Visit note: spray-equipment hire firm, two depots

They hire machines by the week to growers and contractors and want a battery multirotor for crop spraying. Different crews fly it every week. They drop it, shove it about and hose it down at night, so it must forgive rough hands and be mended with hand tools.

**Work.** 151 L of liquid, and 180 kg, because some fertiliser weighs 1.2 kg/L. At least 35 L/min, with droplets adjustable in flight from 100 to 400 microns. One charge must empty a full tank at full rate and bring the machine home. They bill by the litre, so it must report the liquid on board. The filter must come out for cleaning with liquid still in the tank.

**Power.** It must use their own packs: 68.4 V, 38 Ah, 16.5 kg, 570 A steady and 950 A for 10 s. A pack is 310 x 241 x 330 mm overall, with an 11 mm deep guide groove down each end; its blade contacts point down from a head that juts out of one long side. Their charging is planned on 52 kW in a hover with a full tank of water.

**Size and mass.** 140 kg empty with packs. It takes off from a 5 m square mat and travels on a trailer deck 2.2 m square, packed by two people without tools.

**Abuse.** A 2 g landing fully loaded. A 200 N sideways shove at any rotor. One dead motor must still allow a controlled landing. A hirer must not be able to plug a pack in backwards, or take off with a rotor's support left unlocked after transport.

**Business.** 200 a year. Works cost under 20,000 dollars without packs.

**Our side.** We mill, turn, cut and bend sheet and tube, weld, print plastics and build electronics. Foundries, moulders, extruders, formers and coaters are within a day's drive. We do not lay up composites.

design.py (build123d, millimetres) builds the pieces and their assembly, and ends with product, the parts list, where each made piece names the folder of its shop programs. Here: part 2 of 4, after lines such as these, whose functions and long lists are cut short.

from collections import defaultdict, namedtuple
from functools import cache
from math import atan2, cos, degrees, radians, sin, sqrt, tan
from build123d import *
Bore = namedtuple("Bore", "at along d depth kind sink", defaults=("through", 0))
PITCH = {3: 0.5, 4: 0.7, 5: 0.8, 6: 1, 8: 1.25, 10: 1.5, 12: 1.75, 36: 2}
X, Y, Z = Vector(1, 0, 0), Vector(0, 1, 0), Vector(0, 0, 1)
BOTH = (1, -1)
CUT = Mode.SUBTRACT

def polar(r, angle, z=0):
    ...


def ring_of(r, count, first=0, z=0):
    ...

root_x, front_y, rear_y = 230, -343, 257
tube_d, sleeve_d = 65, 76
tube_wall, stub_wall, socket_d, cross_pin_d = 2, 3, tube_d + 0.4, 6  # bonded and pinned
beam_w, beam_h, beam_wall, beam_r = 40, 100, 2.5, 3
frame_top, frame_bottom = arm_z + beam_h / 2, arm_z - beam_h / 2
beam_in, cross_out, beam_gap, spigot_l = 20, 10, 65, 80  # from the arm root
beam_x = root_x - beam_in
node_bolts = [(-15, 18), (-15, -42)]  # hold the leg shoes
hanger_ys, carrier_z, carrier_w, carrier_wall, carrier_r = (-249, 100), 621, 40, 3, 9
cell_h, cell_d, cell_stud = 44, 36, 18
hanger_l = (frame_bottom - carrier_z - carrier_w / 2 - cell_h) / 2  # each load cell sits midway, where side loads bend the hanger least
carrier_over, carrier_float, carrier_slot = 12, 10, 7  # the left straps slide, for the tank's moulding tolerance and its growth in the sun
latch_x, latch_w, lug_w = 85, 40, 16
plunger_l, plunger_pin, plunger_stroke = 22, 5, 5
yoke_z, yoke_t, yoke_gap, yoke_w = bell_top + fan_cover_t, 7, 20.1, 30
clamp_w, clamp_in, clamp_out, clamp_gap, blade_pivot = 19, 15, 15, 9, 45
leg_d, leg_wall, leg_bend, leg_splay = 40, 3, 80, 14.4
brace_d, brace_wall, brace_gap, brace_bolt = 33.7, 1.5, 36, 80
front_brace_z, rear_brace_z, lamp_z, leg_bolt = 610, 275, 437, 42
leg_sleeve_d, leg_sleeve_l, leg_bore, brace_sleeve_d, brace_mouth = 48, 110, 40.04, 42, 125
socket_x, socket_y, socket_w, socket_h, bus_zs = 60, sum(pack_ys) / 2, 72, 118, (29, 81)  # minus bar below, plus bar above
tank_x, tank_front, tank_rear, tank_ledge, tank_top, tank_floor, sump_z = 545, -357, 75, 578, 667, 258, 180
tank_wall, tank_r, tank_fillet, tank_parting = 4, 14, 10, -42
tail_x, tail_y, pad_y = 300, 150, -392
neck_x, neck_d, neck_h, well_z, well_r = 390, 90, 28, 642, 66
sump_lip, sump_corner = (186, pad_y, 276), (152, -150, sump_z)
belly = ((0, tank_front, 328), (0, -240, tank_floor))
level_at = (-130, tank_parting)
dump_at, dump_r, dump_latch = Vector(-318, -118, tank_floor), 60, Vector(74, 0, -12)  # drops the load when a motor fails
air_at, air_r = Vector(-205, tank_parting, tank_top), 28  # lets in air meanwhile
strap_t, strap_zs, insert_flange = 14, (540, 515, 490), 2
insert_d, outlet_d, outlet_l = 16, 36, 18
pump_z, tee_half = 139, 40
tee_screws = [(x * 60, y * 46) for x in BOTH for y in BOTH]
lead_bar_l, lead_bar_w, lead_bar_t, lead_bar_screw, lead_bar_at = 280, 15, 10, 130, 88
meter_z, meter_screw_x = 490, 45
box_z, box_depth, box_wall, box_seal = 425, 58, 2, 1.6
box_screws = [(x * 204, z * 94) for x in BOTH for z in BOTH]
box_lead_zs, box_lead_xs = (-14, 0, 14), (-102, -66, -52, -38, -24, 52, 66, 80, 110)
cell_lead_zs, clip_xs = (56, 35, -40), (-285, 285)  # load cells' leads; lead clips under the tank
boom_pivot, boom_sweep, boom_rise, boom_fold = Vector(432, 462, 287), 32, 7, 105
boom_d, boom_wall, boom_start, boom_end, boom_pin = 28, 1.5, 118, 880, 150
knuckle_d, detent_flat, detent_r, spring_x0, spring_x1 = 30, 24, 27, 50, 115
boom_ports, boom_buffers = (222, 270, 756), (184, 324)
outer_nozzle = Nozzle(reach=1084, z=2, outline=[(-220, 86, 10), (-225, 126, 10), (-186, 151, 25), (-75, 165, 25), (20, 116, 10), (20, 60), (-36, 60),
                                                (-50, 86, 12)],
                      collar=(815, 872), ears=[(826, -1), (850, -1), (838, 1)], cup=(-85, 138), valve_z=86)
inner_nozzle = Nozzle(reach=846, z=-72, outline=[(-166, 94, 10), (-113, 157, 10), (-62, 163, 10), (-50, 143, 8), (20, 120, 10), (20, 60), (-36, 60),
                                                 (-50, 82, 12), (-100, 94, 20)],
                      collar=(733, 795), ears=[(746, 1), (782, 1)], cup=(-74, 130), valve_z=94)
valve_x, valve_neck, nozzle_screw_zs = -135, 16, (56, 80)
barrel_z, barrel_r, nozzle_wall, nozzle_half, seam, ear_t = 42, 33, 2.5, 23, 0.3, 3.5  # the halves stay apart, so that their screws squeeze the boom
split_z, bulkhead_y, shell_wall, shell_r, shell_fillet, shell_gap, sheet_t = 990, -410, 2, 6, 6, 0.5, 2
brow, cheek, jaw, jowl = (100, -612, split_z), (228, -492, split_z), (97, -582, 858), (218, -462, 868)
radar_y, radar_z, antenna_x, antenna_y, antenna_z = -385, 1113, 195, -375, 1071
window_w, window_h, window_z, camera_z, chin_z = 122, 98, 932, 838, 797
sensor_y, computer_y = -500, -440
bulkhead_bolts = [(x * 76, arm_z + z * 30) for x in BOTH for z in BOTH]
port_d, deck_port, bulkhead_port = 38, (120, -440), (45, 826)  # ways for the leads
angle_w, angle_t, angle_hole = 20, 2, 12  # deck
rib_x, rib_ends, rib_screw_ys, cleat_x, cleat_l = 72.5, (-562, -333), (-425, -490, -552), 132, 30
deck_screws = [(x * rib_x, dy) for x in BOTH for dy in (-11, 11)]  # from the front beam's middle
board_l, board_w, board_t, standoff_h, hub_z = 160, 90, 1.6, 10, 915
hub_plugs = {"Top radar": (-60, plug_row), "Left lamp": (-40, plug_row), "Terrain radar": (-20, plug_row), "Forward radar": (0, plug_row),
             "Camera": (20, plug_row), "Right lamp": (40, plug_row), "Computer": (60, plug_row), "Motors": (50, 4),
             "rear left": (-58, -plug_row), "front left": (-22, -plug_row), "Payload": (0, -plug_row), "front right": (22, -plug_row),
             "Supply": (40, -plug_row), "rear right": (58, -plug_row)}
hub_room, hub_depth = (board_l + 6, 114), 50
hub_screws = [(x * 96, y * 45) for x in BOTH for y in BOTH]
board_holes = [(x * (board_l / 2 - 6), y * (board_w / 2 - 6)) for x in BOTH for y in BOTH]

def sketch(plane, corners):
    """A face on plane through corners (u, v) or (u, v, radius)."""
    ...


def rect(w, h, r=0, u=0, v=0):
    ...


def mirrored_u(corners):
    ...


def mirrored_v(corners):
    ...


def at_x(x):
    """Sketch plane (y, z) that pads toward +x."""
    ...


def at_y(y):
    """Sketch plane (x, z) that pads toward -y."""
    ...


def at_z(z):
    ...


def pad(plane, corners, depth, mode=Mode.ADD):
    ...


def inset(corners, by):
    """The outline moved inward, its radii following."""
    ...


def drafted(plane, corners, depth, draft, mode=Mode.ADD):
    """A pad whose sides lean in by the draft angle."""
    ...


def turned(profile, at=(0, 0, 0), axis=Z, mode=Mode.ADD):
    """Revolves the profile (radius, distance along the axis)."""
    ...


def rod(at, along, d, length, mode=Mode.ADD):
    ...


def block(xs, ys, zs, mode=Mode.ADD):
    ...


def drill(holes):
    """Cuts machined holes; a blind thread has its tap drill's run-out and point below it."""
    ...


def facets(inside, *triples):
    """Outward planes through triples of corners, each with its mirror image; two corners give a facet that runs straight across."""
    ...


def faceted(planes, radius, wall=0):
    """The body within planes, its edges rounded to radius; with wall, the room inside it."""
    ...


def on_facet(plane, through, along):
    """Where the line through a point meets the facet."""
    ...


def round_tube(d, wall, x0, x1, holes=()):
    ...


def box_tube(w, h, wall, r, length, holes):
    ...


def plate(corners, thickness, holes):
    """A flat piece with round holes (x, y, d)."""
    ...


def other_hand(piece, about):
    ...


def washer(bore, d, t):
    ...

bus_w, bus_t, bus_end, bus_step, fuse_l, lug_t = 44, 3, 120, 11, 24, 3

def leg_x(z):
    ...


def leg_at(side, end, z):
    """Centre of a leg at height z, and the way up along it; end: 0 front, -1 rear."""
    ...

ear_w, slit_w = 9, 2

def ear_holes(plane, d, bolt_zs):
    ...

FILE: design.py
def slit_collar(plane, bore, d, length, bolt_zs):
    """A collar on the plane's z axis, with its slit and bolt ears toward x."""
    rod(plane.offset(-length / 2).origin, plane.z_dir, d, length)
    for z in bolt_zs:
        pad(Plane(plane.from_local_coords((0, ear_w, z)), plane.x_dir, -plane.y_dir),
            [(bore / 2, -8), (d / 2 + 14, -8, 7), (d / 2 + 14, 8, 7), (bore / 2, 8)], 2 * ear_w)
    rod(plane.offset(-length).origin, plane.z_dir, bore, 2 * length, CUT)
    pad(plane.offset(-length / 2), rect(d / 2 + 15, slit_w, 0, d / 4 + 7.5), length, CUT)


def leg_axes(side, end, z):
    """z up the leg, y toward the rear."""
    centre, up = leg_at(side, end, z)
    return Plane(centre, X - up * up.X, up)


slit_to_y = Plane((0, 0, 0), Y, Z)
front_brace_way, rear_brace_way = (leg.to_local_coords(leg.origin - X) for leg in (leg_axes(1, 0, front_brace_z), leg_axes(1, -1, rear_brace_z)))


def tee_holes(brace_way):
    return [Bore(brace_way * (brace_mouth + 9), -brace_way, round(brace_d), brace_mouth - brace_gap + 11, "blind"),
            Bore(brace_way * brace_bolt + Y * (brace_sleeve_d / 2), -Y, 5.5, brace_sleeve_d),
            *ear_holes(slit_to_y, leg_sleeve_d, (-leg_bolt, leg_bolt))]


def leg_tee(brace_way):
    """A slit collar on the leg, with the boss of a cross brace's socket."""
    turned([(0, 0), (brace_sleeve_d / 2, 0), (brace_sleeve_d / 2, brace_mouth, 2), (0, brace_mouth)], axis=brace_way)
    slit_collar(slit_to_y, leg_bore, leg_sleeve_d, leg_sleeve_l, (-leg_bolt, leg_bolt))


brace_tee_holes = tee_holes(front_brace_way)


def make_brace_tee(holes=brace_tee_holes):
    with BuildPart() as tee:
        tip = front_brace_way * (brace_mouth - 4)
        pad(at_y(2), [(-22, -44), (-22, 52), (tip.X + 40, tip.Z + 50), (tip.X + 5, tip.Z + 17), (tip.X + 20, tip.Z - 20)], 4)  # gussets
        leg_tee(front_brace_way)
        drill(holes)
    return tee.part


def brace_holes(z):
    return [Bore((s * (leg_x(z) - brace_bolt), brace_d / 2, 0), -Y, 5.5, brace_d) for s in BOTH]


def make_front_brace():
    return round_tube(brace_d, brace_wall, brace_gap - leg_x(front_brace_z), leg_x(front_brace_z) - brace_gap, brace_holes(front_brace_z))


def make_rear_brace():
    return round_tube(brace_d, brace_wall, brace_gap - leg_x(rear_brace_z), leg_x(rear_brace_z) - brace_gap, brace_holes(rear_brace_z))


lamp_back, lamp_depth, lamp_w, lamp_h, holder_l, holder_t = 68, 22, 70, 132, 56, 3
lamp_screws = [(y * 29, z * 18) for y in BOTH for z in BOTH]
holder_holes = [*[Bore((-lamp_back, y, z), X, 4.5, holder_t) for y, z in lamp_screws], *ear_holes(Plane.XY, leg_sleeve_d, (0,))]


def holder_section():
    with BuildSketch() as section:
        Circle(leg_d / 2 + holder_t)
        add([sketch(Plane.XY, rect(holder_t, lamp_w, 1, holder_t / 2 - lamp_back)), sketch(Plane.XY, rect(19, 2 * ear_w, 2, leg_sleeve_d / 2 + 3))])
        add([sketch(Plane.XY, rect(lamp_back - 2, 2, 0, -lamp_back / 2, s * 12)) for s in BOTH])
        Circle(leg_bore / 2, mode=CUT)
    return section.sketch.face()


def make_lamp_holder():
    section = holder_section()
    with BuildPart() as holder:
        extrude(section, holder_l / 2, both=True)
        block((0, leg_d), (-slit_w / 2, slit_w / 2), (-holder_l, holder_l), CUT)
        drill(holder_holes)
    return holder.part


lens_outline = rect(lamp_w - 8, lamp_h - 8, 4)


def make_work_lamp():
    with BuildPart() as lamp:
        pad(Plane.XY, rect(lamp_w, lamp_h, 7), lamp_depth)
        pad(at_z(lamp_depth - 2), lens_outline, 2, CUT)
        drill(unit_taps["Work lamp"])
    return lamp.part


def make_lamp_lens():
    with BuildPart() as lens:
        pad(at_z(lamp_depth - 2), lens_outline, 3)
    return lens.part


whip_band_d, whip_drop = 82, 56


def make_antenna_clamp():
    """x points down, to the socket of the antenna's foot."""
    with BuildPart() as clamp:
        pad(at_x(30), rect(30, 26, 5), whip_drop - 30)
        slit_collar(slit_to_y, tube_d + 0.04, whip_band_d, 40, (0,))
        drill([*ear_holes(slit_to_y, whip_band_d, (0,)), Bore((whip_drop, 0, 0), -X, 10.5, 16), Bore((43, 0, -13), Z, 4, 26)])
    return clamp.part


def make_whip_antenna():
    with BuildPart() as whip:
        turned([(0, -14), (6, -14), (6, 0), (8, 0), (8, 12), (5.5, 20), (7, 75), (4.5, 185, 3), (0, 185)])
    return whip.part


# ---- Tank ----

@cache
def tank_body(wall=0):
    """The tank's skin; with wall, the room inside it."""
    x, front, ledge = tank_x, tank_front, tank_ledge

    def level(z):
        return (0, 0, z), (0, 1, z)

    def upright(y):
        return (0, y, 0), (0, y, 1)

    def flank(x):
        return (x, 0, 0), (x, 1, 0), (x, 0, 1)

    def back(y):
        return upright(y), ((x, y - 55, 0), (x - 55, y, 0), (x, y - 55, 1))

    lumps = [facets((0, -100, 450), flank(x), *back(tank_rear), level(ledge), level(tank_floor), upright(front),
                    ((x, 0, 408), (400, 0, tank_floor), (400, 1, tank_floor)),
                    belly, ((0, tank_rear, 330), (0, 0, tank_floor)),
                    ((x, sump_corner[1], 408), (x, 20, 460), (400, 0, tank_floor))),
             facets((0, -50, 600), flank(x), *back(tank_rear - 20), level(tank_top), level(500), upright(-205), ((0, -205, 610), (0, -130, tank_top)),
                    ((x, 0, 622), (504, 0, tank_top), (504, 1, tank_top))),
             facets((0, 80, 500), flank(tail_x), upright(0), upright(tail_y), level(ledge), ((0, 40, 360), (0, tail_y, 410))),
             facets((0, -100, 250), level(sump_z), level(ledge), upright(pad_y), upright(35), flank(330), (sump_lip, sump_corner),
                    ((232, pad_y, 0), (270, front, 0), (270, front, 1)),
                    ((232, pad_y, 326), sump_lip, sump_corner), (sump_corner, (108, 35, sump_z), (224, sump_corner[1], tank_floor)))]
    bulge = (flank(x - 1), level(ledge - 1), ((x, 0, 410), (400, 0, tank_floor + 2), (400, 1, tank_floor + 2)), upright(-387), upright(-300),
             ((408, -387, 0), (362, front, 0), (362, front, 1)), ((0, -387, 351), (0, front, 331)))
    with BuildPart() as body:
        for planes in lumps:
            add(faceted(planes, tank_r, -tank_fillet))
        offset(amount=-tank_fillet - wall)  # rounds the hollow corners
        for s in BOTH:
            add(faceted(facets((s * 460, -350, 480), *[[(s * p[0], *p[1:]) for p in facet] for facet in bulge]), tank_r, wall))
        # Well for the filler
        foot = Vector(well_r + wall * tan(radians(30)), well_z - wall)
        rim = foot + polar(45, 60)
        turned([(0, foot.Y), (foot.X, foot.Y, 6 + wall), (rim.X, rim.Y), (0, rim.Y)], (neck_x, tank_parting, 0), mode=CUT)
    return body.part


# Each threaded insert: where it sits on the skin, and the way out
strap_spots = [(s * x, y) for x, y in zip((tank_x, tail_x), hanger_ys) for s in BOTH]
sump_slope = (Vector(sump_corner) - Vector(sump_lip)).project_to_plane(Plane.YZ).normalized()
lead_bar_seat = Plane(Vector(0, *sump_lip[1:]) + sump_slope * lead_bar_at, X, sump_slope.cross(X))
belly_slope = (Vector(belly[1]) - Vector(belly[0])).normalized()
clip_seat = Plane(Vector(belly[0]) + belly_slope * 36, X, belly_slope.cross(X))
tank_inserts = [*[((x, y, z), X * (1 if x > 0 else -1)) for x, y in strap_spots for z in strap_zs],
                *[((x, pad_y, box_z + z), -Y) for x, z in box_screws],
                *[((x, tank_parting + y, sump_z), -Z) for x, y in tee_screws], *[((s * meter_screw_x, tail_y, meter_z), Y) for s in BOTH],
                *[(lead_bar_seat.origin + X * (s * lead_bar_screw), lead_bar_seat.z_dir) for s in BOTH],
                *[(clip_seat.origin + X * x, clip_seat.z_dir) for x in clip_xs]]
filler, filler_d, filler_flange, filler_screws = Vector(neck_x, tank_parting, well_z), 76, 4, ring_of(53, 6)
level_screws = ring_of(27, 3)
lid_inserts = [*[filler + p for p in filler_screws], *[Vector(*level_at, tank_top) + p for p in level_screws]]
tank_holes = [*[Bore(p, -out, insert_d, tank_wall + 1) for p, out in tank_inserts], Bore((0, tank_parting, sump_z), Z, outlet_d, tank_wall + 1),
              Bore((*level_at, tank_top), -Z, 24.5, tank_wall + 1),
              Bore(dump_at, Z, 2 * dump_r, tank_wall + 1), Bore(air_at, -Z, 2 * air_r, tank_wall + 1),
              *[Bore(p, -Z, 7, tank_wall + 1) for p in lid_inserts]]


def make_tank():
    skin, room = tank_body(), tank_body(tank_wall)
    with BuildPart() as tank:
        add(skin)
        add(room, mode=CUT)
        drill([*tank_holes, Bore(filler, -Z, filler_d, tank_wall + 1)])
    return tank.part


def make_tank_outlet():
    """Spin-welded into the sump. Its O-ring seals radially in the tee, so the floor's sag and creep do not change the squeeze."""
    r = outlet_d / 2
    with BuildPart() as outlet:
        turned([(13, -outlet_l), (r - 1, -outlet_l), (r - 0.15, 1 - outlet_l), (r - 0.15, -insert_flange), (r + 10, -insert_flange), (r + 10, 0), (r, 0),
                (r, tank_wall), (13, tank_wall)])
        turned(rect(4, 3.3, 0, r, -outlet_l / 2 - 2), mode=CUT)
    return outlet.part


def make_dump_valve():
    """Drawn shut. Once its latch lets go, the liquid pushes the flap open."""
    with BuildPart() as valve:
        turned([(0, -18), (dump_r, -18), (dump_r, -3), (dump_r + 10, -3), (dump_r + 10, 0), (dump_r, 0), (dump_r, tank_wall),
                (dump_r - 5, tank_wall), (dump_r - 5, -14), (0, -14)])
        block((dump_r - 3, dump_r + 22), (-15, 15), (-22, -6))  # latch
    return valve.part


def make_tank_vent():
    """Drawn shut. It opens inward as the dump valve empties the tank."""
    with BuildPart() as vent:
        turned([(air_r - 3, -tank_wall), (air_r, -tank_wall), (air_r, 0), (air_r + 8, 0), (air_r + 8, 3), (air_r + 2, 3), (air_r + 2, 16, 4),
                (0, 16), (0, 12), (air_r - 3, 12)])
    return vent.part


clip_lead = Vector(13, 0, 3.5)


def make_lead_clip():
    with BuildPart() as clip:
        pad(Plane.XY, rect(20, 12, 2, 3), 2)
        rod(clip_lead - Y * 6, Y, 7.4, 12)
        drill([Bore(clip_lead - Y * 6, Y, 5, 12), Bore((0, 0, 0), Z, 6.4, 2)])
    return clip.part


def make_tank_insert():
    """A polyethylene boss round a blind steel thread. Flange and shank are spin-welded to the wall, which leaves no leak path."""
    with BuildPart() as insert:
        turned([(0, -14), (insert_d / 2 - 1, -14), (insert_d / 2 + 0.02, -tank_wall - 1), (insert_d / 2 + 0.02, 0), (12, 0), (12, insert_flange),
                (0, insert_flange)])
        drill(unit_taps["Tank insert"])
    return insert.part


def make_lid_insert():
    """Pressed in hot. It lies above the liquid, under the gasket of filler ring or level sensor."""
    with BuildPart() as insert:
        turned([(0, -10), (3, -10), (3.54, -9), (3.54, 0), (0, 0)])
        drill(unit_taps["Lid insert"])
    return insert.part


lead_bar_holes = [Bore((s * lead_bar_screw, 0, -lead_bar_t / 2), Z, 6.6, lead_bar_t) for s in BOTH]
lead_slot_w, lead_slot_h = 5.5, 6


def make_lead_bar():
    """A comb, laid over the spray controller's leads, that keeps them against the sump."""
    with BuildPart() as bar:
        pad(at_x(-lead_bar_l / 2), rect(lead_bar_w, lead_bar_t), lead_bar_l)
        with Locations(*[(x, 0, (lead_slot_h - lead_bar_t) / 2) for x in box_lead_xs]):
            Box(lead_slot_w, lead_bar_w, lead_slot_h, mode=CUT)
        drill(lead_bar_holes)
    return bar.part


def make_filler_ring():
    with BuildPart() as ring:
        turned([(filler_d / 2, 0), (59, 0), (59, filler_flange), (neck_d / 2, filler_flange), (neck_d / 2, neck_h), (filler_d / 2, neck_h)])
        drill([Bore(p, Z, 4.5, filler_flange) for p in filler_screws])
    return ring.part


def make_tank_cap():
    with BuildPart() as cap:
        turned([(0, 0), (neck_d / 2, 0), (neck_d / 2, -19), (neck_d / 2 + 5, -19), (neck_d / 2 + 5, 4, 3), (14, 4), (12, 8), (0, 8)])
        with Locations((0, 0, -9)), PolarLocations(neck_d / 2 + 6, 12):
            Box(6, 6, 20)
        drill([Bore((0, 0, 0), Z, 10, 8)])  # breather for 42 L/min
    return cap.part


def make_level_sensor():
    with BuildPart() as sensor:
        turned([(0, -440), (6, -440), (6, -425), (11, -425), (11, -385), (6, -385), (6, -10), (12, -10), (12, 0), (34, 0), (34, filler_flange),
                (20, filler_flange), (20, 38, 4), (0, 38)])
        drill([Bore(p, Z, 4.5, filler_flange) for p in level_screws])
    return sensor.part


def strap_x(half):
    return half + insert_flange + strap_t / 2


def carrier_holes(half):
    return [Bore((x, 0, carrier_w / 2), -Z, d, carrier_w) for x, d in ((beam_x, 11), (-beam_x, 11), (strap_x(half), 6.6))]


def carrier(half):
    tube = box_tube(carrier_w, carrier_w, carrier_wall, carrier_r, 2 * (strap_x(half) + carrier_over) + strap_t, carrier_holes(half))
    with BuildPart() as slotted:
        add(tube)
        with BuildSketch(Plane((-strap_x(half), 0, 0))):
            SlotCenterToCenter(2 * carrier_float, carrier_slot)
        extrude(amount=carrier_w, both=True, mode=CUT)
    return slotted.part


def make_front_carrier():
    return carrier(tank_x)


def make_rear_carrier():
    return carrier(tail_x)


def make_load_cell():
    with BuildPart() as cell:
        rod((0, 0, -cell_stud), Z, 10, cell_h + 2 * cell_stud)
        pad(Plane.XY, hexagon(22), cell_h)
        turned([(0, 10), (cell_d / 2, 10, 2), (cell_d / 2, cell_h - 10, 2), (0, cell_h - 10)])
    return cell.part


hanger_d = 18
hanger_holes = [Bore((0, 0, 0), Z, 10, 24, "tap"), Bore((0, 0, hanger_l), -Z, 10, 24, "tap")]


def make_tank_hanger():
    with BuildPart() as hanger:
        rod((0, 0, 0), Z, hanger_d, hanger_l)
        drill(hanger_holes)
    return hanger.part


strap_floor, strap_head = 5, 27
strap_holes = [*[Bore((0, z - carrier_z, strap_floor), -Z, 6.6, strap_floor) for z in strap_zs],
               Bore((0, strap_head, strap_t / 2), -Y, 6.6, 8), Bore((0, -carrier_w / 2 - 0.15, strap_t / 2), -Y, 6, 15, "tap")]


def make_tank_strap():
    with BuildPart() as strap:
        pad(Plane.XY, mirrored_u([(0, -176, 4), (20, -146, 6), (20, -40, 10), (26, -28, 10), (26, strap_head, 10)]), strap_t)
        pad(Plane.XY, rect(carrier_w + 0.3, carrier_w + 0.3, carrier_r), strap_t, CUT)
        for k in range(4):
            pad(at_z(strap_floor), rect(32, 21, 5, 0, strap_zs[-1] - carrier_z + 25 * k), strap_t, CUT)
        drill(strap_holes)
    return strap.part


# ---- Pumps ----

tee_top, pump_ear, bowl_z = sump_z - insert_flange - pump_z, 43, -60
strainer_d, strainer_l, strainer_thread, bowl_floor = 32, 57, 36, 10
strainer_tap = Bore((0, 0, bowl_z), Z, strainer_thread, bowl_floor, "tap through")
shut_off_z, shut_off_h = -1, 23


def make_pump_tee():
    """The liquid falls through the shut-off valve into the strainer, and passes its screen to both pumps."""
    with BuildPart() as tee:
        turned([(0, bowl_z), (39, bowl_z, 16), (39, -10, 12), (23, 10), (23, tee_top), (0, tee_top)])
        for x, y in tee_screws[:2]:
            pad(Plane((0, 0, tee_top - 6), (x, y, 0), Z), rect(2 * Vector(x, y).length + 22, 26, 11), 6)
        rod((-tee_half, 0, 0), X, 46, 2 * tee_half)
        for s in BOTH:
            pad(at_x(s * (tee_half - 7) - 7), rect(2 * pump_ear + 14, 16, 7), 14)
        seat, socket, core = bowl_z + strainer_l, shut_off_z + shut_off_h, (strainer_thread - PITCH[strainer_thread]) / 2
        turned([(0, bowl_z), (core, bowl_z), (core, bowl_z + bowl_floor), (35.5, bowl_z + bowl_floor, 8), (35.5, -24, 6),
                (27, -17), (27, seat - 3), (strainer_d / 2 + 0.1, seat - 3), (strainer_d / 2 + 0.1, seat), (14, seat), (14, shut_off_z), (16, shut_off_z),
                (16, socket), (outlet_d / 2, socket), (outlet_d / 2, tee_top - 2), (outlet_d / 2 + 1, tee_top), (0, tee_top)], mode=CUT)
        drill([Bore((s * tee_half, 0, 0), X * -s, 30.4, 20.5) for s in BOTH])
        drill([*[Bore((s * tee_half, 0, 0), X * -s, 38, 2) for s in BOTH], *[Bore((x, y, tee_top), -Z, 6.6, 6) for x, y in tee_screws],
               *[Bore((s * tee_half, y * pump_ear, 0), X * -s, 3.2, 14) for s in BOTH for y in BOTH]])
    return tee.part


def make_strainer():
    """Unscrews by hand and drops clear in 57 mm; the ground is 69 below it."""
    r = strainer_d / 2
    with BuildPart() as strainer:
        turned([(0, -10), (14, -10, 4), (22, -3), (22, 0), (strainer_thread / 2, 0), (strainer_thread / 2, bowl_floor), (r, bowl_floor), (r, strainer_l),
                (r - 1.5, strainer_l), (r - 1.5, bowl_floor), (0, bowl_floor)])
        with Locations((0, 0, -5.5)), PolarLocations(16, 6):
            Box(11, 3, 8)
        for across in (at_x(-r), at_y(r)):  # windows of the screen
            pad(across, rect(18, 38, 3, 0, bowl_floor + 22), strainer_d, CUT)
    return strainer.part


def make_shut_off_body():
    """Shut in between the tee's shoulder and the tank's outlet; its own O-ring takes up the bore's tolerance and is left off."""
    with BuildPart() as body:
        turned([(10, 0), (15.5, 0), (16.02, 1), (16.02, shut_off_h), (15, shut_off_h), (15, 2), (10, 2)])
        pad(at_z(shut_off_h - 4), rect(30.4, 7), 4)
        drill([Bore((0, 0, 0), Z, 4.05, shut_off_h)])
    return body.part


def make_shut_off_poppet():
    """The strainer's floor holds it 8 mm open; its spring, under the body's bridge, shuts the tank as the strainer is unscrewed."""
    foot = bowl_z + bowl_floor - shut_off_z
    with BuildPart() as poppet:
        turned([(0, foot), (2, foot), (2, 8), (11, 10), (11, 12), (3.5, 12), (3.5, shut_off_h - 4), (2, shut_off_h - 4),
                (2, shut_off_h + 9), (0, shut_off_h + 9)])
    return poppet.part


def make_o_ring():
    with BuildPart() as ring:
        Torus(16 + 1.25, 1.25)
    return ring.part


pump_outlet = Vector(-18, 56, 38)


def make_pump_body():
    with BuildPart() as pump:
        turned([(0, -10), (15, -10), (15, 0), (32, 0), (32, 24), (36, 24, 2), (36, 54, 2), (31, 54), (31, 112), (33, 112), (33, 130, 4), (24, 137),
                (0, 137)])
        pad(Plane.XY, rect(16, 2 * pump_ear + 14, 7), 5)
        with Locations((0, 0, 15)), PolarLocations(33, 14):
            Box(4, 5, 14)
        for z in (68, 82, 96):
            rod((0, 0, z), Z, 65, 4)
        rod(pump_outlet, -Y, 14, pump_outlet.Y)
        turned([(0, -10), (11, -10), (11, 30), (28, 30), (28, 46), (4.05, 46), (4.05, 70), (16, 70), (16, 110), (0, 110)], mode=CUT)
        drill([Bore(pump_outlet, -Y, 10, pump_outlet.Y)])
    return pump.part


def make_pump_impeller():
    """Impeller and the motor's rotor on one shaft."""
    with BuildPart() as impeller:
        turned([(0, 43), (26.5, 43), (26.5, 45.9), (4, 45.9), (4, 70.1), (15, 70.1), (15, 109), (0, 109)])
        with Locations((0, 0, 38)), PolarLocations(19, 6, 30):
            Box(14, 2, 10)
    return impeller.part


def make_flowmeter():
    """On the tank's tail, one channel for each boom."""
    with BuildPart() as meter:
        pad(Plane.XY, rect(2 * meter_screw_x + 20, 24, 8), 4)
        drafted(Plane.XY, rect(70, 90, 8), 44, 3)
        for s in BOTH:
            turned([(0, -70), (6, -70), (6, 0), (6.5, 0), (6.5, 70), (0, 70)], (s * 18, 0, 22), Y)  # a push-fit stem and a hose tail
        drill([*[Bore((s * 18, 70, 22), -Y, d, depth) for s in BOTH for d, depth in ((10, 110), (9, 140))],
               *[Bore((s * meter_screw_x, 0, 0), Z, 6.6, 4) for s in BOTH]])
    return meter.part


hose_d, push_in, branch_y, branch_h = 10, 15, 8, 32  # each nozzle has its own 10 x 7 tube, in push-fit couplings


def make_hose_branch():
    with BuildPart() as branch:
        rod((0, 0, -push_in), Z, 19, push_in + 4)
        pad(at_z(3), rect(16, 2 * branch_y + 16, 7.5), branch_h - 3)
        pad(at_z(5), rect(8, 2 * branch_y + 8, 3.5), branch_h - push_in - 5, CUT)
        drill([Bore((0, 0, 0), -Z, 12, push_in), Bore((0, 0, 0), Z, 9, 8), *[Bore((0, s * branch_y, branch_h), -Z, hose_d, push_in) for s in BOTH]])
    return branch.part


# ---- Spray controller: x across, y up, z out of the tank's front ----

box_half, box_chin, box_fillet, vent_at = 186, -152, 4, (-25, -82)
box_top, box_bottom, edge_clamp_l = 131, box_chin - 12, 264
box_outline = mirrored_u([(142, box_bottom, 6), (146, -125, 6.5), (192, -125, 10), (192, -108, 6.5), (218, -108, 13), (218, -80, 13),
                          (192, -80, 6.5),
                          (192, 80, 6.5), (218, 80, 13), (218, 108, 13), (192, 108, 6.5), (192, box_top, 10)])
side_lead_z, chin_lead_z = 15, 10.5
# Where each lead leaves the cover, and the way out
box_ports = [*[(Vector(s * (box_half - side_lead_z * 4 / 42), y, side_lead_z), Vector(s * 42, 0, 4).normalized()) for s in BOTH
               for y in box_lead_zs + cell_lead_zs * (s > 0)],
             *[(Vector(x, box_chin + chin_lead_z / 18, chin_lead_z), Vector(0, -18, 1).normalized()) for x in box_lead_xs]]
box_holes = [*[Bore((x, y, box_wall), -Z, 6.6, box_wall) for x, y in box_screws], Bore((*vent_at, box_depth), -Z, 16, 4),
             *[Bore(p + out * 1.5, -out, 8, 6) for p, out in box_ports]]


def box_body(wall=0):
    back = ((0, 0, -40), (0, 1, -40))
    wings = facets((0, 0, 10), back, ((0, 0, 42), (0, 1, 42)), ((0, 118, 0), (0, 113, 42)), ((0, -118, 0), (0, -113, 42)),
                   ((box_half, 0, 0), (box_half - 4, 0, 42), (box_half, 1, 0)))
    middle = facets((0, 0, 10), back, ((0, 0, box_depth), (0, 1, box_depth)), ((0, 120, 0), (0, 112, box_depth)),
                    ((0, box_chin, 0), (0, box_chin + 1, 18)),
                    ((0, box_chin, 18), (0, -106, box_depth)), ((138, 0, 0), (135, 0, 42), (138, 1, 0)),
                    ((135, 0, 47), (122, 0, box_depth), (122, 1, box_depth)))
    with BuildPart() as body:
        add([faceted(wings, 12, -box_fillet), faceted(middle, shell_r, -box_fillet)])
        block((-240, 240), (-180, 150), (-60, box_wall + box_fillet))  # the flange, before it is trimmed
        offset(amount=-box_fillet - wall)
    return body.part


def make_spray_cover():
    skin, room = box_body(), box_body(box_wall)
    with BuildPart() as cover:
        add(skin)
        pad(at_z(-1), box_outline, 2 * box_depth, Mode.INTERSECT)
        add(room, mode=CUT)
        drill(box_holes)
    return cover.part


def make_spray_plate():
    return plate(box_outline, sheet_t, [*[(x, y, 6.6) for x, y in box_screws], *[(x, y, 4.2) for x, y in board_holes]])


def foam_seal(edge):
    with BuildPart() as seal:
        pad(Plane.XY, edge, 1.5 * box_seal)
        pad(Plane.XY, inset(edge, 6), 1.5 * box_seal, CUT)
    return seal.part


def make_cover_seal():
    """Washers under the cover's ears let it squeeze the foam by a third."""
    return foam_seal(mirrored_u([(142, box_bottom, 8), (146, -125, 6.5), (192, -125, 10), (192, box_top, 10)]))


def make_edge_clamp():
    """Pinches cover, seal and plate together along the top and the bottom edge, where there are no screws."""
    with BuildPart() as clamp:
        pad(at_x(-edge_clamp_l / 2), rect(8.2, sheet_t + box_seal + box_wall + 2.4, 1, -2.9), edge_clamp_l)
        pad(at_x(-edge_clamp_l / 2), rect(8, sheet_t + box_seal + box_wall - 0.04, 0, -4), edge_clamp_l, CUT)
    return clamp.part


def make_vent_plug():
    with BuildPart() as plug:
        turned([(0, -8), (7.4, -8), (8.5, -box_wall - 0.3), (7.9, -box_wall - 0.3), (7.9, 0), (13, 0), (13, 3, 2), (0, 3)])
    return plug.part


def make_spray_board():
    return plate(rect(board_l, board_w), board_t, [(x, y, 3.2) for x, y in board_holes])


def make_hub_board():
    return plate(rect(board_l, board_w), board_t, [(x, y, 3.2) for x, y in board_holes])


hub_flange = rect(hub_room[0] + 12, hub_room[1] + 12, 9)


def make_hub_cover():
    """Shuts the hub board in against the bulkhead; its feet let it squeeze the foam by a third."""
    room = rect(*hub_room, 3)
    with BuildPart() as cover:
        pad(at_z(box_seal), inset(room, -box_wall), hub_depth - box_seal)
        pad(at_z(box_seal), hub_flange, 5 - box_seal)
        for x, y in hub_screws:
            pad(at_z(box_seal), rect(20, 13, 4, x * 0.96, y), 5 - box_seal)
            rod((x, y, 0), Z, 11, box_seal)
        pad(Plane.XY, room, hub_depth - box_wall, CUT)
        drill([*[Bore((x, y, 0), Z, 4.5, 5) for x, y in hub_screws], *[Bore((x, y, hub_depth), -Z, 8.2, box_wall) for x, y in hub_plugs.values()]])
    return cover.part


# ---- Booms ----

def boom_axes(side, rise=boom_rise):
    return Pos(side * boom_pivot.X, boom_pivot.Y, boom_pivot.Z) * Rot(0, 0, 90 - side * (90 - boom_sweep)) * Rot(0, -rise, 0)


def pivot_axes(side):
    """The pivot leans with the rear leg's splay."""
    boom = Plane(boom_axes(side))
    return Plane(boom.origin, boom.x_dir, leg_axes(side, -1, rear_brace_z).x_dir.cross(boom.x_dir)).location


eye_t, cheek_h, fork_back = 10, 21, 26
boom_fork = Plane(leg_axes(1, -1, rear_brace_z).location.inverse() * pivot_axes(1))
boom_root_holes = [*tee_holes(rear_brace_way), Bore(boom_fork.offset(cheek_h).origin, -boom_fork.z_dir, 10.2, 2 * cheek_h)]


def make_boom_root_right(holes=boom_root_holes):
    """Clamps the rear leg, takes the rear brace and carries the boom. The sprung sleeve drops onto one flat when spread and the other when stowed."""
    flat, stop = sqrt(detent_r ** 2 - detent_flat ** 2), knuckle_d / 2 + 0.05
    outward, neck_end = boom_fork.to_local_coords(boom_fork.origin + X), boom_fork.origin.X - fork_back

    def stowed(u, v):
        return tuple(Vector(u, v).rotate(Axis.Z, -boom_fold))[:2]

    def behind(u, v):
        return tuple(Vector(u, v) - outward * (Vector(u, v).dot(outward) + fork_back))[:2]

    corner = degrees(atan2(flat, detent_flat))
    cam = polar(detent_r / cos(radians(boom_fold / 2 - corner)), -boom_fold / 2)
    first, last = (detent_flat, 22), stowed(detent_flat, -22)
    with BuildPart() as root:
        pad(boom_fork.offset(-cheek_h), [behind(*first), (*first, 4), (detent_flat, -flat), (cam.X, cam.Y, detent_r - 0.5), stowed(detent_flat, flat),
                                         (*last, 4), behind(*last)], 2 * cheek_h)
        pad(at_z(boom_fork.origin.Z - 14), [(3, -10), (neck_end + 1, -2), (neck_end + 1, 36), (3, 20)], 28)
        pad(boom_fork.offset(-eye_t - 0.3), [(0, 0), (0, stop), (40, stop), (40, -40), stowed(40, -stop), stowed(0, -stop)], 2 * eye_t + 0.6, CUT)
        rod(boom_fork.offset(-eye_t - 0.3).origin, boom_fork.z_dir, knuckle_d + 1, 2 * eye_t + 0.6, CUT)
        leg_tee(rear_brace_way)
        drill(holes)
    return root.part

def make_boom_root_left():
    return other_hand(make_boom_root_right(), Plane.YZ)


knuckle_end, knuckle_spigot = 175, boom_d / 2 - boom_wall - 0.1
knuckle_nose = [(6, -13), (12, -9), (knuckle_d / 2, -3)]
knuckle_tail = [(knuckle_spigot - 1, knuckle_end), (knuckle_spigot, knuckle_end - 1), (knuckle_spigot, spring_x1), (knuckle_d / 2, spring_x1)]
knuckle_bore = Bore((knuckle_end, 0, 0), -X, 16, 110, "blind")
knuckle_holes = [Bore((0, 0, eye_t), -Z, 10.1, 2 * eye_t), Bore((boom_pin, 0, knuckle_spigot), -Z, cross_pin_d, 2 * knuckle_spigot)]


def make_boom_knuckle():
    with BuildPart() as knuckle:
        turned([(0, knuckle_nose[0][1]), *knuckle_nose, *knuckle_tail[::-1], (0, knuckle_end)], axis=X)
        for s in BOTH:
            block((-20, detent_r + 2), (-20, 20), (s * eye_t, s * 20), CUT)
        drill([*knuckle_holes, knuckle_bore])
    return knuckle.part


sleeve_end, sleeve_bore = 125, knuckle_d / 2 + 0.15
sleeve_outside = [(24.5, sleeve_end), (26, sleeve_end - 25), (26, detent_flat)]
sleeve_inside = [(22.5, sleeve_end), (22, sleeve_end - 0.5), (22, spring_x0), (sleeve_bore, spring_x0), (sleeve_bore, detent_flat)]


def make_detent_sleeve():
    with BuildPart() as sleeve:
        turned([*sleeve_outside, *sleeve_inside[::-1]], axis=X)
    return sleeve.part


spring_wire, spring_d, spring_free = 4, 41, 100  # presses with about 310 N


def make_detent_spring():
    return washer(spring_d - 2 * spring_wire, spring_d, spring_x1 - spring_x0)


def make_spring_seat():
    return washer(boom_d - 2 * boom_wall, 43.4, boom_start - spring_x1)


boom_holes = [Bore((boom_pin, 0, boom_d / 2), -Z, cross_pin_d, boom_d), *[Bore((x, 0, -boom_d / 2), Z, 18, 5) for x in boom_ports]]


def make_boom_tube():
    return round_tube(boom_d, boom_wall, boom_start, boom_end, boom_holes)


def make_boom_buffer():
    return washer(boom_d - 1, boom_d + 12, 22)


def boom_line(nozzle):
    """The boom's axis, seen from a nozzle's disc: z along the boom from its pivot, x up."""
    return Plane((-nozzle.reach, 0, -nozzle.z), (-sin(radians(boom_rise)), 0, cos(radians(boom_rise))),
                 (cos(radians(boom_rise)), 0, sin(radians(boom_rise))))


def nozzle_bolts(nozzle):
    return [Vector(nozzle.cup[0], 0, nozzle.cup[1]),
            *[boom_line(nozzle).from_local_coords((side * (boom_d / 2 + 9), 0, s)) for s, side in nozzle.ears]]


def nozzle_neck(nozzle, wall=0):
    """Half of the neck, drafted and bevelled; with wall, the room inside it."""
    steps = ((0, wall), (nozzle_half - 6 - 0.4 * wall, wall + 0.6), (nozzle_half - wall, 6.6 + 0.4 * wall))
    loft([sketch(at_y(-depth), inset(nozzle.outline, by)) for depth, by in steps], ruled=True)


def nozzle_room(nozzle):
    boom, (start, end) = boom_line(nozzle), nozzle.collar
    with BuildPart() as room:
        nozzle_neck(nozzle, nozzle_wall)
        turned([(0, barrel_z - 3), (atomiser_r, barrel_z - 1), (atomiser_r, 110, 7.5), (0, 117.5)])
        turned([(0, start - 9), (boom_d / 2 + 0.02, start - 7), (boom_d / 2 + 0.02, end + 4), (0, end + 6)], boom.origin, boom.z_dir)
        drafted(at_y(0), rect(valve_neck + 0.4, 10, 0, valve_x, nozzle.valve_z + 1), valve_neck / 2 + 0.1, 1)
        turned([(0, -1), (8.4, -1), (9.2, nozzle_half), (0, nozzle_half)], nozzle_bolts(nozzle)[0], -Y, CUT)
    return room.part


def nozzle_shell(nozzle):
    """One half of a housing: two of them clamp the boom and shut in the atomiser's motor and the valve's neck."""
    boom, (start, end), room, (cup, *ears) = boom_line(nozzle), nozzle.collar, nozzle_room(nozzle), nozzle_bolts(nozzle)
    with BuildPart() as shell:
        nozzle_neck(nozzle)
        turned([(0, barrel_z), (atomiser_r - 0.5, barrel_z), (barrel_r, barrel_z + 0.6), (barrel_r, 112, 10), (0, 120)])
        turned([(0, start - 3), (boom_d / 2 + nozzle_wall, start), (boom_d / 2 + nozzle_wall, end), (0, end + 3)], boom.origin, boom.z_dir)
        for p in ears:
            drafted(Plane(p, boom.z_dir, -Y), rect(16, 16, 4), ear_t, 3)
        add(room, mode=CUT)
        turned([(0, 0), (2.25, 0), (2.3, ear_t), (6, ear_t, 0.5), (6.7, nozzle_half), (0, nozzle_half)], cup, -Y, CUT)
        for p in ears:
            turned([(0, 0), (2.25, 0), (2.3, ear_t), (0, ear_t)], p, -Y, CUT)
        drill([Bore((0, -barrel_r, z), Y, 4.5, 4) for z in nozzle_screw_zs])
        split(bisect_by=at_y(-seam))
    return shell.part


def make_outer_shell_right():
    return nozzle_shell(outer_nozzle)


def make_outer_shell_left():
    return other_hand(nozzle_shell(outer_nozzle), Plane.XZ)


def make_inner_shell_right():
    return nozzle_shell(inner_nozzle)


def make_inner_shell_left():
    return other_hand(nozzle_shell(inner_nozzle), Plane.XZ)


atomiser_r, feed_at = barrel_r - nozzle_wall, Vector(-44, 0, 27)


def make_atomiser_motor():
    with BuildPart() as motor:
        turned([(0, 14), (30, 14), (38, 22), (38, 30), (barrel_r, 32), (barrel_r, barrel_z), (atomiser_r - 0.02, barrel_z), (atomiser_r - 0.02, 96),
                (0, 96)])
        rod(feed_at, X, 11, 12)
        turned([(0, 14), (4.03, 14), (4.03, 50), (14, 50), (14, 88), (0, 88)], mode=CUT)
        drill([Bore(feed_at, X, 8, 30), Bore((-17, 0, 14), Z, 9, 18), *unit_taps["Atomiser motor"]])
    return motor.part


def make_atomiser_rotor():
    with BuildPart() as rotor:
        turned([(0, -4), (4, -4), (4, 50.1), (13, 50.1), (13, 87.9), (0, 87.9)])
        block((3, 5), (-5, 5), (-4, 12), CUT)
        drill(unit_taps["Atomiser rotor"])
    return rotor.part


def disc_socket():
    """The D-shaped seat of the motor's shaft."""
    with BuildPart() as seat:
        rod((0, 0, -4), Z, 8.1, 20)
        block((3.05, 5), (-5, 5), (-4, 16), CUT)
    return seat.part


def make_spray_disc():
    seat = disc_socket()
    with BuildPart() as disc:
        turned([(1.7, -6), (21, -6), (25, 6), (43, 6), (43, 8), (23.6, 8), (19.6, -4), (6.3, -4), (6, 2), (1.7, 2)])
        with Locations((0, 0, 9.25)), PolarLocations(34, 24):
            Box(16, 1.4, 2.5)
        add(seat, mode=CUT)
    return disc.part


valve_top = 6


def make_spray_valve():
    with BuildPart() as valve:
        pad(at_z(-3), rect(56, 34, 5), 3)
        pad(Plane.XY, rect(valve_neck, valve_neck), valve_top)
        pad(at_z(nozzle_wall + 0.6), rect(valve_neck + 6, valve_neck + 8, 2), 2)
        rod((-38, 0, -16), X, 24, 62)
        block((-12, 12), (-11, 11), (-32, -3))
        rod((24, 0, -18), X, 11, 12)
        rod((0, 0, valve_top), Z, hose_d + 5, 3)  # collet of the push-fit inlet
        drill([Bore((0, 0, valve_top + 3), -Z, hose_d, push_in)])
        drill([Bore((0, 0, 0), -Z, 8.6, 23), Bore((36, 0, -18), -X, 8, 36)])
    return valve.part


# ---- Canopy ----

shoulder = (253, -260, split_z)
nose_facets = facets((0, -480, 930), (brow, jaw), (jaw, (0, -515, 812)), (brow, cheek, jaw), (jaw, jowl, (90, -515, 812)), (cheek, shoulder, jowl),
                     (jowl, (224, bulkhead_y, 868), (181, -415, 822)), ((0, 0, 814), (0, 1, 814)), ((0, 0, 1030), (0, 1, 1030)),
                     ((0, -380, 814), (0, -360, 1030)))
chin_facets = facets((0, -440, 810), ((0, -530, 818), (0, -450, 778)), ((0, 0, 778), (0, 1, 778)), ((0, 0, 850), (0, 1, 850)),
                     ((0, -524, 815), (0, -527, 850)),
                     ((95, 0, 818), (58, 0, 778), (58, 1, 778)), ((0, -392, 778), (0, -385, 850)))
crest = (97, -552, 1038)
hood_facets = facets((0, -430, 1000), (brow, crest), (cheek, shoulder, (203, -470, 1042)), (brow, cheek, crest), (shoulder, (0, -274, 1046)),
                     ((0, 0, 1046), (0, 1, 1046)), ((0, 0, 960), (0, 1, 960)))
crown_facets = facets((0, -400, 1070), ((0, -540, 1044), (0, -486, 1108)), ((100, -540, 1044), (172, -468, 1044), (121, -438, 1108)),
                      ((172, 0, 1044), (121, 0, 1108), (121, 1, 1108)),
                      ((0, -284, 1044), (0, -305, 1108)), ((0, 0, 1108), (0, 1, 1108)), ((0, 0, 1025), (0, 1, 1025)))


def facet_plane(facet, through, along):
    return Plane(on_facet(facet, through, along), X if abs(facet.z_dir.X) < 1e-6 else facet.z_dir.cross(Z), facet.z_dir)


camera_seat, chin_seat = facet_plane(nose_facets[1], (0, 0, camera_z), Y), facet_plane(chin_facets[0], (0, 0, chin_z), Y)
# Cover screws, right and left, and the plane on which their posts stand
deck_top, bulkhead_front = at_z(frame_top + sheet_t), at_y(bulkhead_y)
post_seats = {"Cheek post": ([facet_plane(nose_facets[2 + k], (s * 186, 0, 958), Y) for k, s in enumerate(BOTH)], bulkhead_front),
              "Jaw post": ([facet_plane(nose_facets[4 + k], (s * 129, 0, 843), Y) for k, s in enumerate(BOTH)], bulkhead_front),
              "Crown post": ([facet_plane(crown_facets[1 + k], (s * 102, 0, 1080), Y) for k, s in enumerate(BOTH)], deck_top),
              "Shoulder post": ([facet_plane(hood_facets[1 + k], (0, -318, 1026), X) for k in range(2)], deck_top)}


def seat_holes(seat, *holes):
    return [Bore(seat.from_local_coords((x, 0, 0)), -seat.z_dir, d, shell_wall + 1) for x, d in holes]


nose_holes = [*[hole for name in ("Cheek post", "Jaw post") for seat in post_seats[name][0] for hole in seat_holes(seat, (0, 4))],
              *[hole for seat in (camera_seat, chin_seat) for hole in seat_holes(seat, (0, 12), (-18, 3.4), (18, 3.4))]]
hood_holes = [*[hole for name in ("Crown post", "Shoulder post") for seat in post_seats[name][0] for hole in seat_holes(seat, (0, 4))],
              *seat_holes(Plane((0, radar_y, radar_z)), (0, 20), (-36, 5.5), (36, 5.5)),
              *[Bore((s * antenna_x, antenna_y, antenna_z), -Z, 12.5, 3) for s in BOTH]]


def nose_body(wall=0):
    with BuildPart() as body:
        add([faceted(nose_facets, 10, wall), faceted(chin_facets, shell_r, wall)])
    return body.part


def make_nose():
    skin, room = nose_body(), nose_body(shell_wall)
    with BuildPart() as nose:
        add(skin)
        add(room, mode=CUT)
        split(bisect_by=at_z(split_z - shell_gap), keep=Keep.BOTTOM)
        split(bisect_by=bulkhead_front.offset(shell_gap))
        pad(at_y(-560), rect(window_w + 1, window_h + 1, 6, 0, window_z), 80, CUT)
        drill(nose_holes)
    return nose.part


def hood_body(wall=0):
    with BuildPart() as body:
        add([faceted(hood_facets, 10, -shell_fillet), faceted(crown_facets, 10, -shell_fillet)])
        for x, y, z, r in ((0, radar_y, radar_z, 68), (antenna_x, antenna_y, antenna_z, 29), (-antenna_x, antenna_y, antenna_z, 29)):
            turned([(0, z - 70), (r + 8 + shell_fillet, z - 70), (r + shell_fillet, z + shell_fillet, 4 + shell_fillet), (0, z + shell_fillet)],
                   (x, y, 0))
        offset(amount=-shell_fillet - wall)
    return body.part


def make_hood():
    skin, room = hood_body(), hood_body(shell_wall)
    with BuildPart() as hood:
        add(skin)
        add(room, mode=CUT)
        split(bisect_by=at_z(split_z))
        drill(hood_holes)
    return hood.part


def post_axes(seat, base):
    """A post stands on its base under the elbow, with x toward the screw."""
    elbow = seat.origin - seat.z_dir * (shell_wall + 16)
    return Plane(on_facet(base, elbow, base.z_dir), seat.z_dir - base.z_dir * seat.z_dir.dot(base.z_dir), base.z_dir), elbow


def cover_post(name):
    """Stands on deck or bulkhead and turns square to the cover at its tip."""
    seats, base = post_seats[name]
    axes, elbow = post_axes(seats[0], base)
    knee, way = axes.to_local_coords(elbow), axes.to_local_coords(axes.origin + seats[0].z_dir)
    with BuildPart() as post:
        turned([(0, 0), (8, 0), (6, knee.Z), (0, knee.Z)])
        with Locations(Pos(knee) * Rot(90, 0, 0)):
            Sphere(7.5)
        rod(knee, way, 11, 16)
        drill([Bore((0, 0, 0), Z, 2.7, 13), Bore(knee + way * 16, -way, 2.7, 13)])
    return post.part


def make_cheek_post():
    return cover_post("Cheek post")


def make_jaw_post():
    return cover_post("Jaw post")


def make_crown_post():
    return cover_post("Crown post")


def make_shoulder_post():
    return cover_post("Shoulder post")


def post_feet(base):
    return [post_axes(seat, on)[0].origin for seats, on in post_seats.values() if on is base for seat in seats]


front_beam_y = front_y - cross_out
computer_screws = [(s * 53, computer_y + dy) for s in BOTH for dy in (-22, 22)]
sensor_screws = [(s * 35, sensor_y - 18) for s in BOTH]


rib_screws = [(s * rib_x, y) for s in BOTH for y in rib_screw_ys]
cleat_y, cleat_z = bulkhead_y + sheet_t + angle_hole, frame_top - angle_hole
rib_l, rib_middle = rib_ends[1] - rib_ends[0], sum(rib_ends) / 2
rib_holes = [Bore((y - rib_middle, angle_hole, 0), Z, 4.5, angle_t) for y in (*rib_screw_ys, *[front_beam_y + dy for _, dy in deck_screws[:2]])]
cleat_holes = [Bore((0, angle_hole, 0), Z, 5.4, angle_t), Bore((0, 0, angle_hole), Y, 5.4, angle_t)]


def angle_bar(length, holes):
    with BuildPart() as bar:
        pad(at_x(-length / 2), [(0, 0), (angle_w, 0), (angle_w, angle_t), (angle_t, angle_t), (angle_t, angle_w), (0, angle_w)], length)
        drill(holes)
    return bar.part


def make_deck_rib():
    """Two of them carry computer and radar from the front beam, and keep the deck's first mode above the blades' 67 Hz."""
    return angle_bar(rib_l, rib_holes)


def make_deck_cleat():
    return angle_bar(cleat_l, cleat_holes)


def make_deck():
    holes = [*[(x, y, 5.4) for x, y in computer_screws + rib_screws], *[(x, front_beam_y + y, 4.5) for x, y in deck_screws],
             *[(s * cleat_x, cleat_y, 4.5) for s in BOTH],
             *[(p.X, p.Y, 4) for p in post_feet(deck_top)], *[(x, y, 4.5) for x, y in sensor_screws],
             *[(s * (root_x + u), front_y - v, 15) for s in BOTH for u, v in node_bolts], *[(s * deck_port[0], deck_port[1], port_d) for s in BOTH]]
    return plate(mirrored_u([(88, -596, 10), (218, -478, 10), (238, -268, 10)]), sheet_t, holes)


def make_bulkhead():
    holes = [*[(x, hub_z + y, 4.2) for x, y in board_holes], *[(x, z, 5.5) for x, z in bulkhead_bolts],
             *[(x, hub_z + y, 5.4) for x, y in hub_screws], *[(s * cleat_x, cleat_z, 4.5) for s in BOTH],
             *[(p.X, p.Z, 4) for p in post_feet(bulkhead_front)], *[(s * bulkhead_port[0], bulkhead_port[1], port_d) for s in BOTH]]
    return plate(mirrored_u([(236, frame_top, 2), (224, 868, 10), (172, 814, 10), (91, 814, 4), (58, 778, 6)]), sheet_t, holes)


spacer_l = front_beam_y + beam_w / 2 - beam_wall - bulkhead_y - sheet_t


def make_grommet():
    inner, neck, outer = port_d / 2 - 2, port_d / 2 + 0.4, port_d / 2 + 3
    with BuildPart() as grommet:
        turned([(inner, -2, 1), (outer, -2, 1), (outer, 0), (neck, 0), (neck, sheet_t), (outer, sheet_t), (outer, sheet_t + 2, 1),
                (inner, sheet_t + 2, 1)])
    return grommet.part


def make_lead_socket():
    """Drawn with its keyed plug in it: each lead unplugs from outside, and a pigtail goes on to the board."""
    # On the hub cover the two 68 V radars take the 5-pole B-coded insert, which the 4-pole A-coded plugs of the 12 V sensors cannot enter
    with BuildPart() as socket:
        turned([(2.5, -6), (4, -6), (4, 0), (5, 0), (5, 2), (4.2, 2), (4.2, 3), (5, 3), (5, 9), (3.4, 15), (2.5, 15)])
    return socket.part


def make_cable_tie(tube, bundle, reach):
    """Drawn shut round a tube and the leads beside it, whose far side is at reach."""
    def loop(t):
        centre = reach - bundle / 2
        slope = (tube - bundle) / 2 / centre
        side = [(x, (tube / 2 + t - slope * x) / sqrt(1 - slope ** 2), r - 0.01)
                for x, r in ((reach + t, bundle / 2 + t), (-tube / 2 - t, tube / 2 + t))]
        return mirrored_v(side)

    with BuildPart() as tie:
        pad(at_z(-2.4), loop(1.3), 4.8)
        block((reach, reach + 5), (-3.5, 3.5), (-4, 4))
        pad(at_z(-4), loop(0), 8, CUT)
    return tie.part


def make_spacer():
    return washer(5.3, 10, spacer_l)


computer_ports = {"Left antennas": -35, "Camera": -21, "Supply": -7, "Computer": 7, "Motors": 21, "Right antennas": 35}


def make_flight_computer():
    with BuildPart() as computer:
        pad(Plane.XY, rect(120, 90, 6), 4)
        pad(Plane.XY, rect(94, 90, 6), 30)
        with Locations((0, -12, 34)), GridLocations(8, 0, 11, 1):
            Box(2.5, 60, 8)
        for x in computer_ports.values():
            rod((x, 32, 30), Z, 11, 10)
        drill([Bore((x, y - computer_y, 0), Z, 4.5, 4) for x, y in computer_screws])
    return computer.part


def make_forward_radar():
    """It hangs under the deck; its curved window leans with the nose."""
    face = facet_plane(nose_facets[0], (0, 0, window_z), Y)
    with BuildPart() as radar:
        pad(at_y(sensor_y), rect(window_w, window_h, 5.5, 0, window_z), 140)
        rod(face.from_local_coords((0, -100, -164)), face.y_dir, 360, 200, Mode.INTERSECT)
        block((-45, 45), (sensor_y - 30, sensor_y - 6), (window_z, frame_top))
        drill(unit_taps["Forward radar"])
    return radar.part


def make_camera():
    with BuildPart() as camera:
        drafted(Plane.XY, rect(56, 62, 12), 18, 6)
        turned([(0, 16), (9, 14), (15, 18), (0, 18)], mode=CUT)
        drill(unit_taps["Camera"])
    return camera.part


def make_terrain_radar():
    with BuildPart() as radar:
        drafted(Plane.XY, rect(84, 54, 4), 7, 6)
        drill(unit_taps["Terrain radar"])
    return radar.part


def make_top_radar():
    with BuildPart() as radar:
        turned([(0, 0), (64, 0), (64, 4), (57, 8), (56, 152, 7), (0, 152)])
        drill(unit_taps["Top radar"])
    return radar.part


def make_rtk_antenna():
    with BuildPart() as antenna:
        turned([(0, -12), (6, -12), (6, 0), (24, 0), (20, 80, 4), (0, 80)])
    return antenna.part


# Tapped holes of the bought units
unit_taps = {"Battery socket": [*[Bore((x, 0, 0), Z, 6, 14) for x in (-26, 26)],
                                *[Bore((0, s * 25, z + b * bus_step), Y * -s, 8, 16) for s in BOTH for z in bus_zs for b in BOTH]],
             "Work lamp": [Bore((u, v, 0), Z, 4, 10) for u, v in lamp_screws], "Tank insert": [Bore((0, 0, insert_flange), -Z, 6, 13)],
             "Atomiser motor": [Bore((0, s * atomiser_r, z), Y * -s, 4, 9) for s in BOTH for z in nozzle_screw_zs],
             "Atomiser rotor": [Bore((0, 0, -4), Z, 3, 9)],
             "Forward radar": [Bore((x, y, frame_top), -Z, 4, 12) for x, y in sensor_screws],
             "Top radar": [Bore((s * 36, 0, 0), Z, 5, 14) for s in BOTH],
             "Camera": [Bore((s * 18, 0, 0), Z, 3, 6) for s in BOTH], "Terrain radar": [Bore((s * 18, 0, 0), Z, 3, 5.5) for s in BOTH],
             "Lid insert": [Bore((0, 0, 0), -Z, 4, 8.5)],
             **{name: [Bore((0, 0, 0), Z, 6, 10.5), Bore((0, 0, fuse_l), -Z, 6, 10.5)] for name in ("Terminal fuse", "Motor fuse", "Avionics fuse")}}


# ---- Standard parts ----

def hexagon(across_flats):
    return [(p.X, p.Y) for p in ring_of(across_flats / sqrt(3), 6)]


def make_cap_screw(d, length):
    head, key = {3: (5.5, 2.5), 4: (7, 3), 5: (8.5, 4), 6: (10, 5), 8: (13, 6), 10: (16, 8)}[d]
    with BuildPart() as screw:
        turned([(0, -length), (d / 2, -length), (d / 2, 0), (head / 2, 0), (head / 2, d), (0, d)])
        pad(at_z(d / 2), hexagon(key), d / 2, CUT)
    return screw.part


def make_button_screw(d, length):
    head, key = {4: (7.6, 2.5), 6: (10.5, 4), 8: (14, 5), 10: (17.5, 6)}[d]
    with BuildPart() as screw:
        turned([(0, -length), (d / 2, -length), (d / 2, 0), (head / 2, 0), (head * 0.42, 0.55 * d, 0.25 * d), (0, 0.55 * d)])
        pad(at_z(0.2 * d), hexagon(key), d, CUT)
    return screw.part


def make_countersunk_screw(d, length):
    with BuildPart() as screw:
        turned([(0, -length), (d / 2, -length), (d / 2, -0.62 * d), (1.12 * d, 0), (0, 0)])
        pad(at_z(-2.5), hexagon(4), 2.5, CUT)
    return screw.part


def make_tapping_screw(d, length):
    with BuildPart() as screw:
        turned([(0, -length), (0.1 * d, -length), (d / 2, 0.8 * d - length), (d / 2, 0), (0.95 * d, 0), (0.95 * d, 0.8 * d, 0.3 * d), (0, 0.8 * d)])
        for w, h in ((d, 0.8), (0.8, d)):
            pad(at_z(0.4 * d), rect(w, h), d, CUT)
    return screw.part


fitted_bolts = {"Teeter screw": (10, 2 * yoke_w, 52), "Blade bolt": (10, clamp_in + clamp_out, 32), "Latch bolt": (8, latch_w, 23)}  # shank, its length, grams
bolt_end = 10


def make_fitted_bolt(name):
    d, length, _ = fitted_bolts[name]
    with BuildPart() as screw:
        turned([(0, -length - bolt_end), (d / 2 - 1, -length - bolt_end), (d / 2 - 1, -length), (d / 2 - 0.02, -length), (d / 2 - 0.02, 0), (0.8 * d, 0),
                (0.8 * d, 0.6 * d), (0, 0.6 * d)])
        pad(at_z(0.2 * d), hexagon(d / 2), d, CUT)
    return screw.part


def make_stop_screw():
    with BuildPart() as screw:
        turned([(0, -8), (2.75, -8), (4, -6.75), (4, 0), (0, 0)])
        pad(at_z(-3), hexagon(4), 3, CUT)
    return screw.part


def make_nut(d):
    flats, height, ring = {4: (7, 3.2, 5), 5: (8, 4.7, 6.2), 6: (10, 5.2, 7), 8: (13, 6.8, 9.2), 10: (16, 8.4, 11.4), 12: (18, 6, 6)}[d]
    with BuildPart() as nut:
        pad(Plane.XY, hexagon(flats), height)
        rod((0, 0, 0), Z, flats - 0.8, ring)
        rod((0, 0, 0), Z, d, ring, CUT)
    return nut.part


def make_standoff():
    return washer(3, 4.2, standoff_h + sheet_t)


def make_clinch_nut():
    with BuildPart() as nut:
        turned([(2, -0.9), (2.7, -0.9), (2.7, 0), (3.95, 0), (3.95, 2), (2, 2)])
    return nut.part


rivet_nuts = {4: (4, 8.5), 5: (4.5, 10)}  # start and end of the thread, as set


def make_rivet_nut(d):
    """The collar that folds out behind the wall is left off."""
    r, (neck, end) = d / 2, rivet_nuts[d]
    with BuildPart() as nut:
        turned([(r + 0.3, 0), (r + 1.5, 0), (r + 1, -0.5), (r + 1, -end), (r, -end), (r, -neck), (r + 0.3, -neck)])
    return nut.part


def make_plunger_body():
    with BuildPart() as body:
        turned([(2.53, -plunger_l), (5, -plunger_l), (5, -0.8), (4.2, 0), (2.53, 0)])
    return body.part


def make_plunger_pin():
    with BuildPart() as pin:
        r = plunger_pin / 2
        turned([(0, -plunger_l - 13), (7, -plunger_l - 13, 2), (7, -plunger_l - 9), (4, -plunger_l - 7), (4, -plunger_l), (r, -plunger_l),
                (r, plunger_stroke - 0.6), (r - 0.6, plunger_stroke), (0, plunger_stroke)])
    return pin.part


def make_catch_pin():
    with BuildPart() as pin:
        rod((0, 0, 0), Z, 8, latch_w)
    return pin.part


# ---- Pieces ----

BLACK, ANODISED, GREY, YELLOW = "#303133 paint", "#303133 anodised", "#8e9092 paint", "#e9c31e plastic"
BLACK_PLASTIC, DARK_PLASTIC, WHITE = "#2c2d2f plastic", "#454648 plastic", "#e4e4e4 plastic"
AL6061, AL7075, AL5052, A356, A380 = "aluminium 6061-T6", "aluminium 7075-T6", "aluminium 5052-H32", "aluminium A356", "aluminium A380"
made = {"Arm root": (A356, BLACK), "Side beam": (AL6061, ANODISED), "Front beam": (AL6061, ANODISED), "Rear beam": (AL6061, ANODISED),
        "Hinge fork": (A356, BLACK), "Hinge tongue": (A356, BLACK), "Hinge pin": ("alloy steel 42CrMo4", "nickel"),
        "Latch lever": (AL6061, "#e9c31e anodised"),
        "Pod bracket right": (A356, "#7a7c7e paint"), "Pod bracket left": (A356, "#7a7c7e paint"), "Pod cover": ("PA6-GF30", "#7a7c7e plastic"),
        "Controller saddle": (AL6061, ANODISED),
        "Controller case": (A380, "#808284 paint"), "Controller lid": (AL5052, ANODISED),
        "Motor base": (A380, GREY), "Motor bell": (A380, GREY), "Motor shaft": ("alloy steel 42CrMo4", "nickel"),
        "Fan cover": (AL5052, "#8e9092 anodised"),
        "Teeter yoke": (AL7075, "#6c6e70 anodised"), "Blade clamp": (AL7075, "#6c6e70 anodised"),
        **{f"{kind} {hand}": ("PA6-GF30", DARK_PLASTIC) for kind in ("Blade", "Blade spar") for hand in ("CCW", "CW")},
        "Battery tray": (AL5052, BLACK), "Pack guide": ("acetal (POM)", BLACK_PLASTIC), "Bus bar": ("copper", "tin"),
        "Bus cover": ("PC-ABS V0", BLACK_PLASTIC),
        "Skid frame": (AL6061, "#242526 paint"), "Leg shoe": (AL6061, ANODISED), "Brace tee": (A356, BLACK), "Front brace": (AL6061, ANODISED),
        "Rear brace": (AL6061, ANODISED),
        "Lamp holder": ("aluminium 6063-T6", ANODISED), "Antenna clamp": ("PA12", BLACK_PLASTIC),
        "Tank": ("HDPE", "#dcdcdc plastic"), "Front carrier": (AL6061, ANODISED), "Rear carrier": (AL6061, ANODISED),
        "Tank hanger": (AL6061, ANODISED), "Tank strap": (AL6061, ANODISED),
        "Lead bar": ("acetal (POM)", BLACK_PLASTIC), "Pump tee": ("PA12", BLACK_PLASTIC), "Spray cover": ("ASA", WHITE),
        "Spray plate": (AL5052, "#dcdcdc anodised"), "Spray board": ("FR4", "green plastic"), "Hub board": ("FR4", "green plastic"),
        "Boom root right": (A356, BLACK), "Boom root left": (A356, BLACK), "Boom knuckle": (AL6061, ANODISED),
        "Detent sleeve": ("acetal (POM)", BLACK_PLASTIC),
        "Detent spring": ("stainless steel 304", "stainless steel"), "Spring seat": (AL5052, ANODISED), "Boom tube": (AL7075, "#1f2021 anodised"),
        **{f"{kind} shell {hand}": ("PA6-GF30", BLACK_PLASTIC) for kind in ("Outer", "Inner") for hand in ("right", "left")},
        "Spray disc": ("acetal (POM)", DARK_PLASTIC),
        "Nose": ("ASA", YELLOW), "Hood": ("ASA", YELLOW), "Deck": (AL5052, ANODISED), "Bulkhead": (AL5052, ANODISED),
        "Deck rib": (AL6061, ANODISED), "Deck cleat": (AL6061, ANODISED), "Hub cover": ("PA12", BLACK_PLASTIC),
        **{name: ("PA12", BLACK_PLASTIC) for name in post_seats}}


def unit(name, material, finish, grams, *threads):
    return {"bought": name, "material": material, "finish": finish, "grams": grams, "threads": list(threads)}


def stainless(standard):
    return {"bought": standard, "material": "stainless steel 304"}


def thread(male, d, start, end, pitch=None):
    return {"male": male, "d": d, "pitch": pitch or PITCH[d], "from": list(start), "to": list(end)}


# Scaled by air-gap area and radius from a 155 x 16 stator of 24 N m: 42 N m at 167 A, and 56 at 223 A. At 2000 rpm that takes 57 V
MOTOR = "frameless brushless outrunner motor, stator 150 x 30, 42 poles, 68 V 7.5 kW, 12 kW for 10 s, 38 rpm/V"
PUMP, ATOMISER = "brushless motor with impeller pump head, 68 V 250 W, 21 L/min at 2.5 bar, with driver", "brushless atomiser motor 68 V 120 W, 16000 rpm, with driver"
LAMP, PLUNGER = "LED work lamp 68 V 20 W", "sprung index plunger M10 x 22, pin 5, with knob and rest position, stainless"
SHUT_OFF, CARBON = "self-sealing cartridge check valve 32, sprung poppet with push rod", "#1f2021 plastic"
STUB, TUBE = (f"roll-wrapped carbon-epoxy tube {tube_d} x {wall}, cut to length" for wall in (stub_wall, tube_wall))
bought = {"Stator": unit(MOTOR, "electrical steel", "copper", 1900),
          "Magnet ring": unit(MOTOR, "steel", "blackened steel", 480),
          "Bearing inner ring": {"bought": "BEARING 6004"}, "Bearing outer ring": {"bought": "BEARING 6004"},
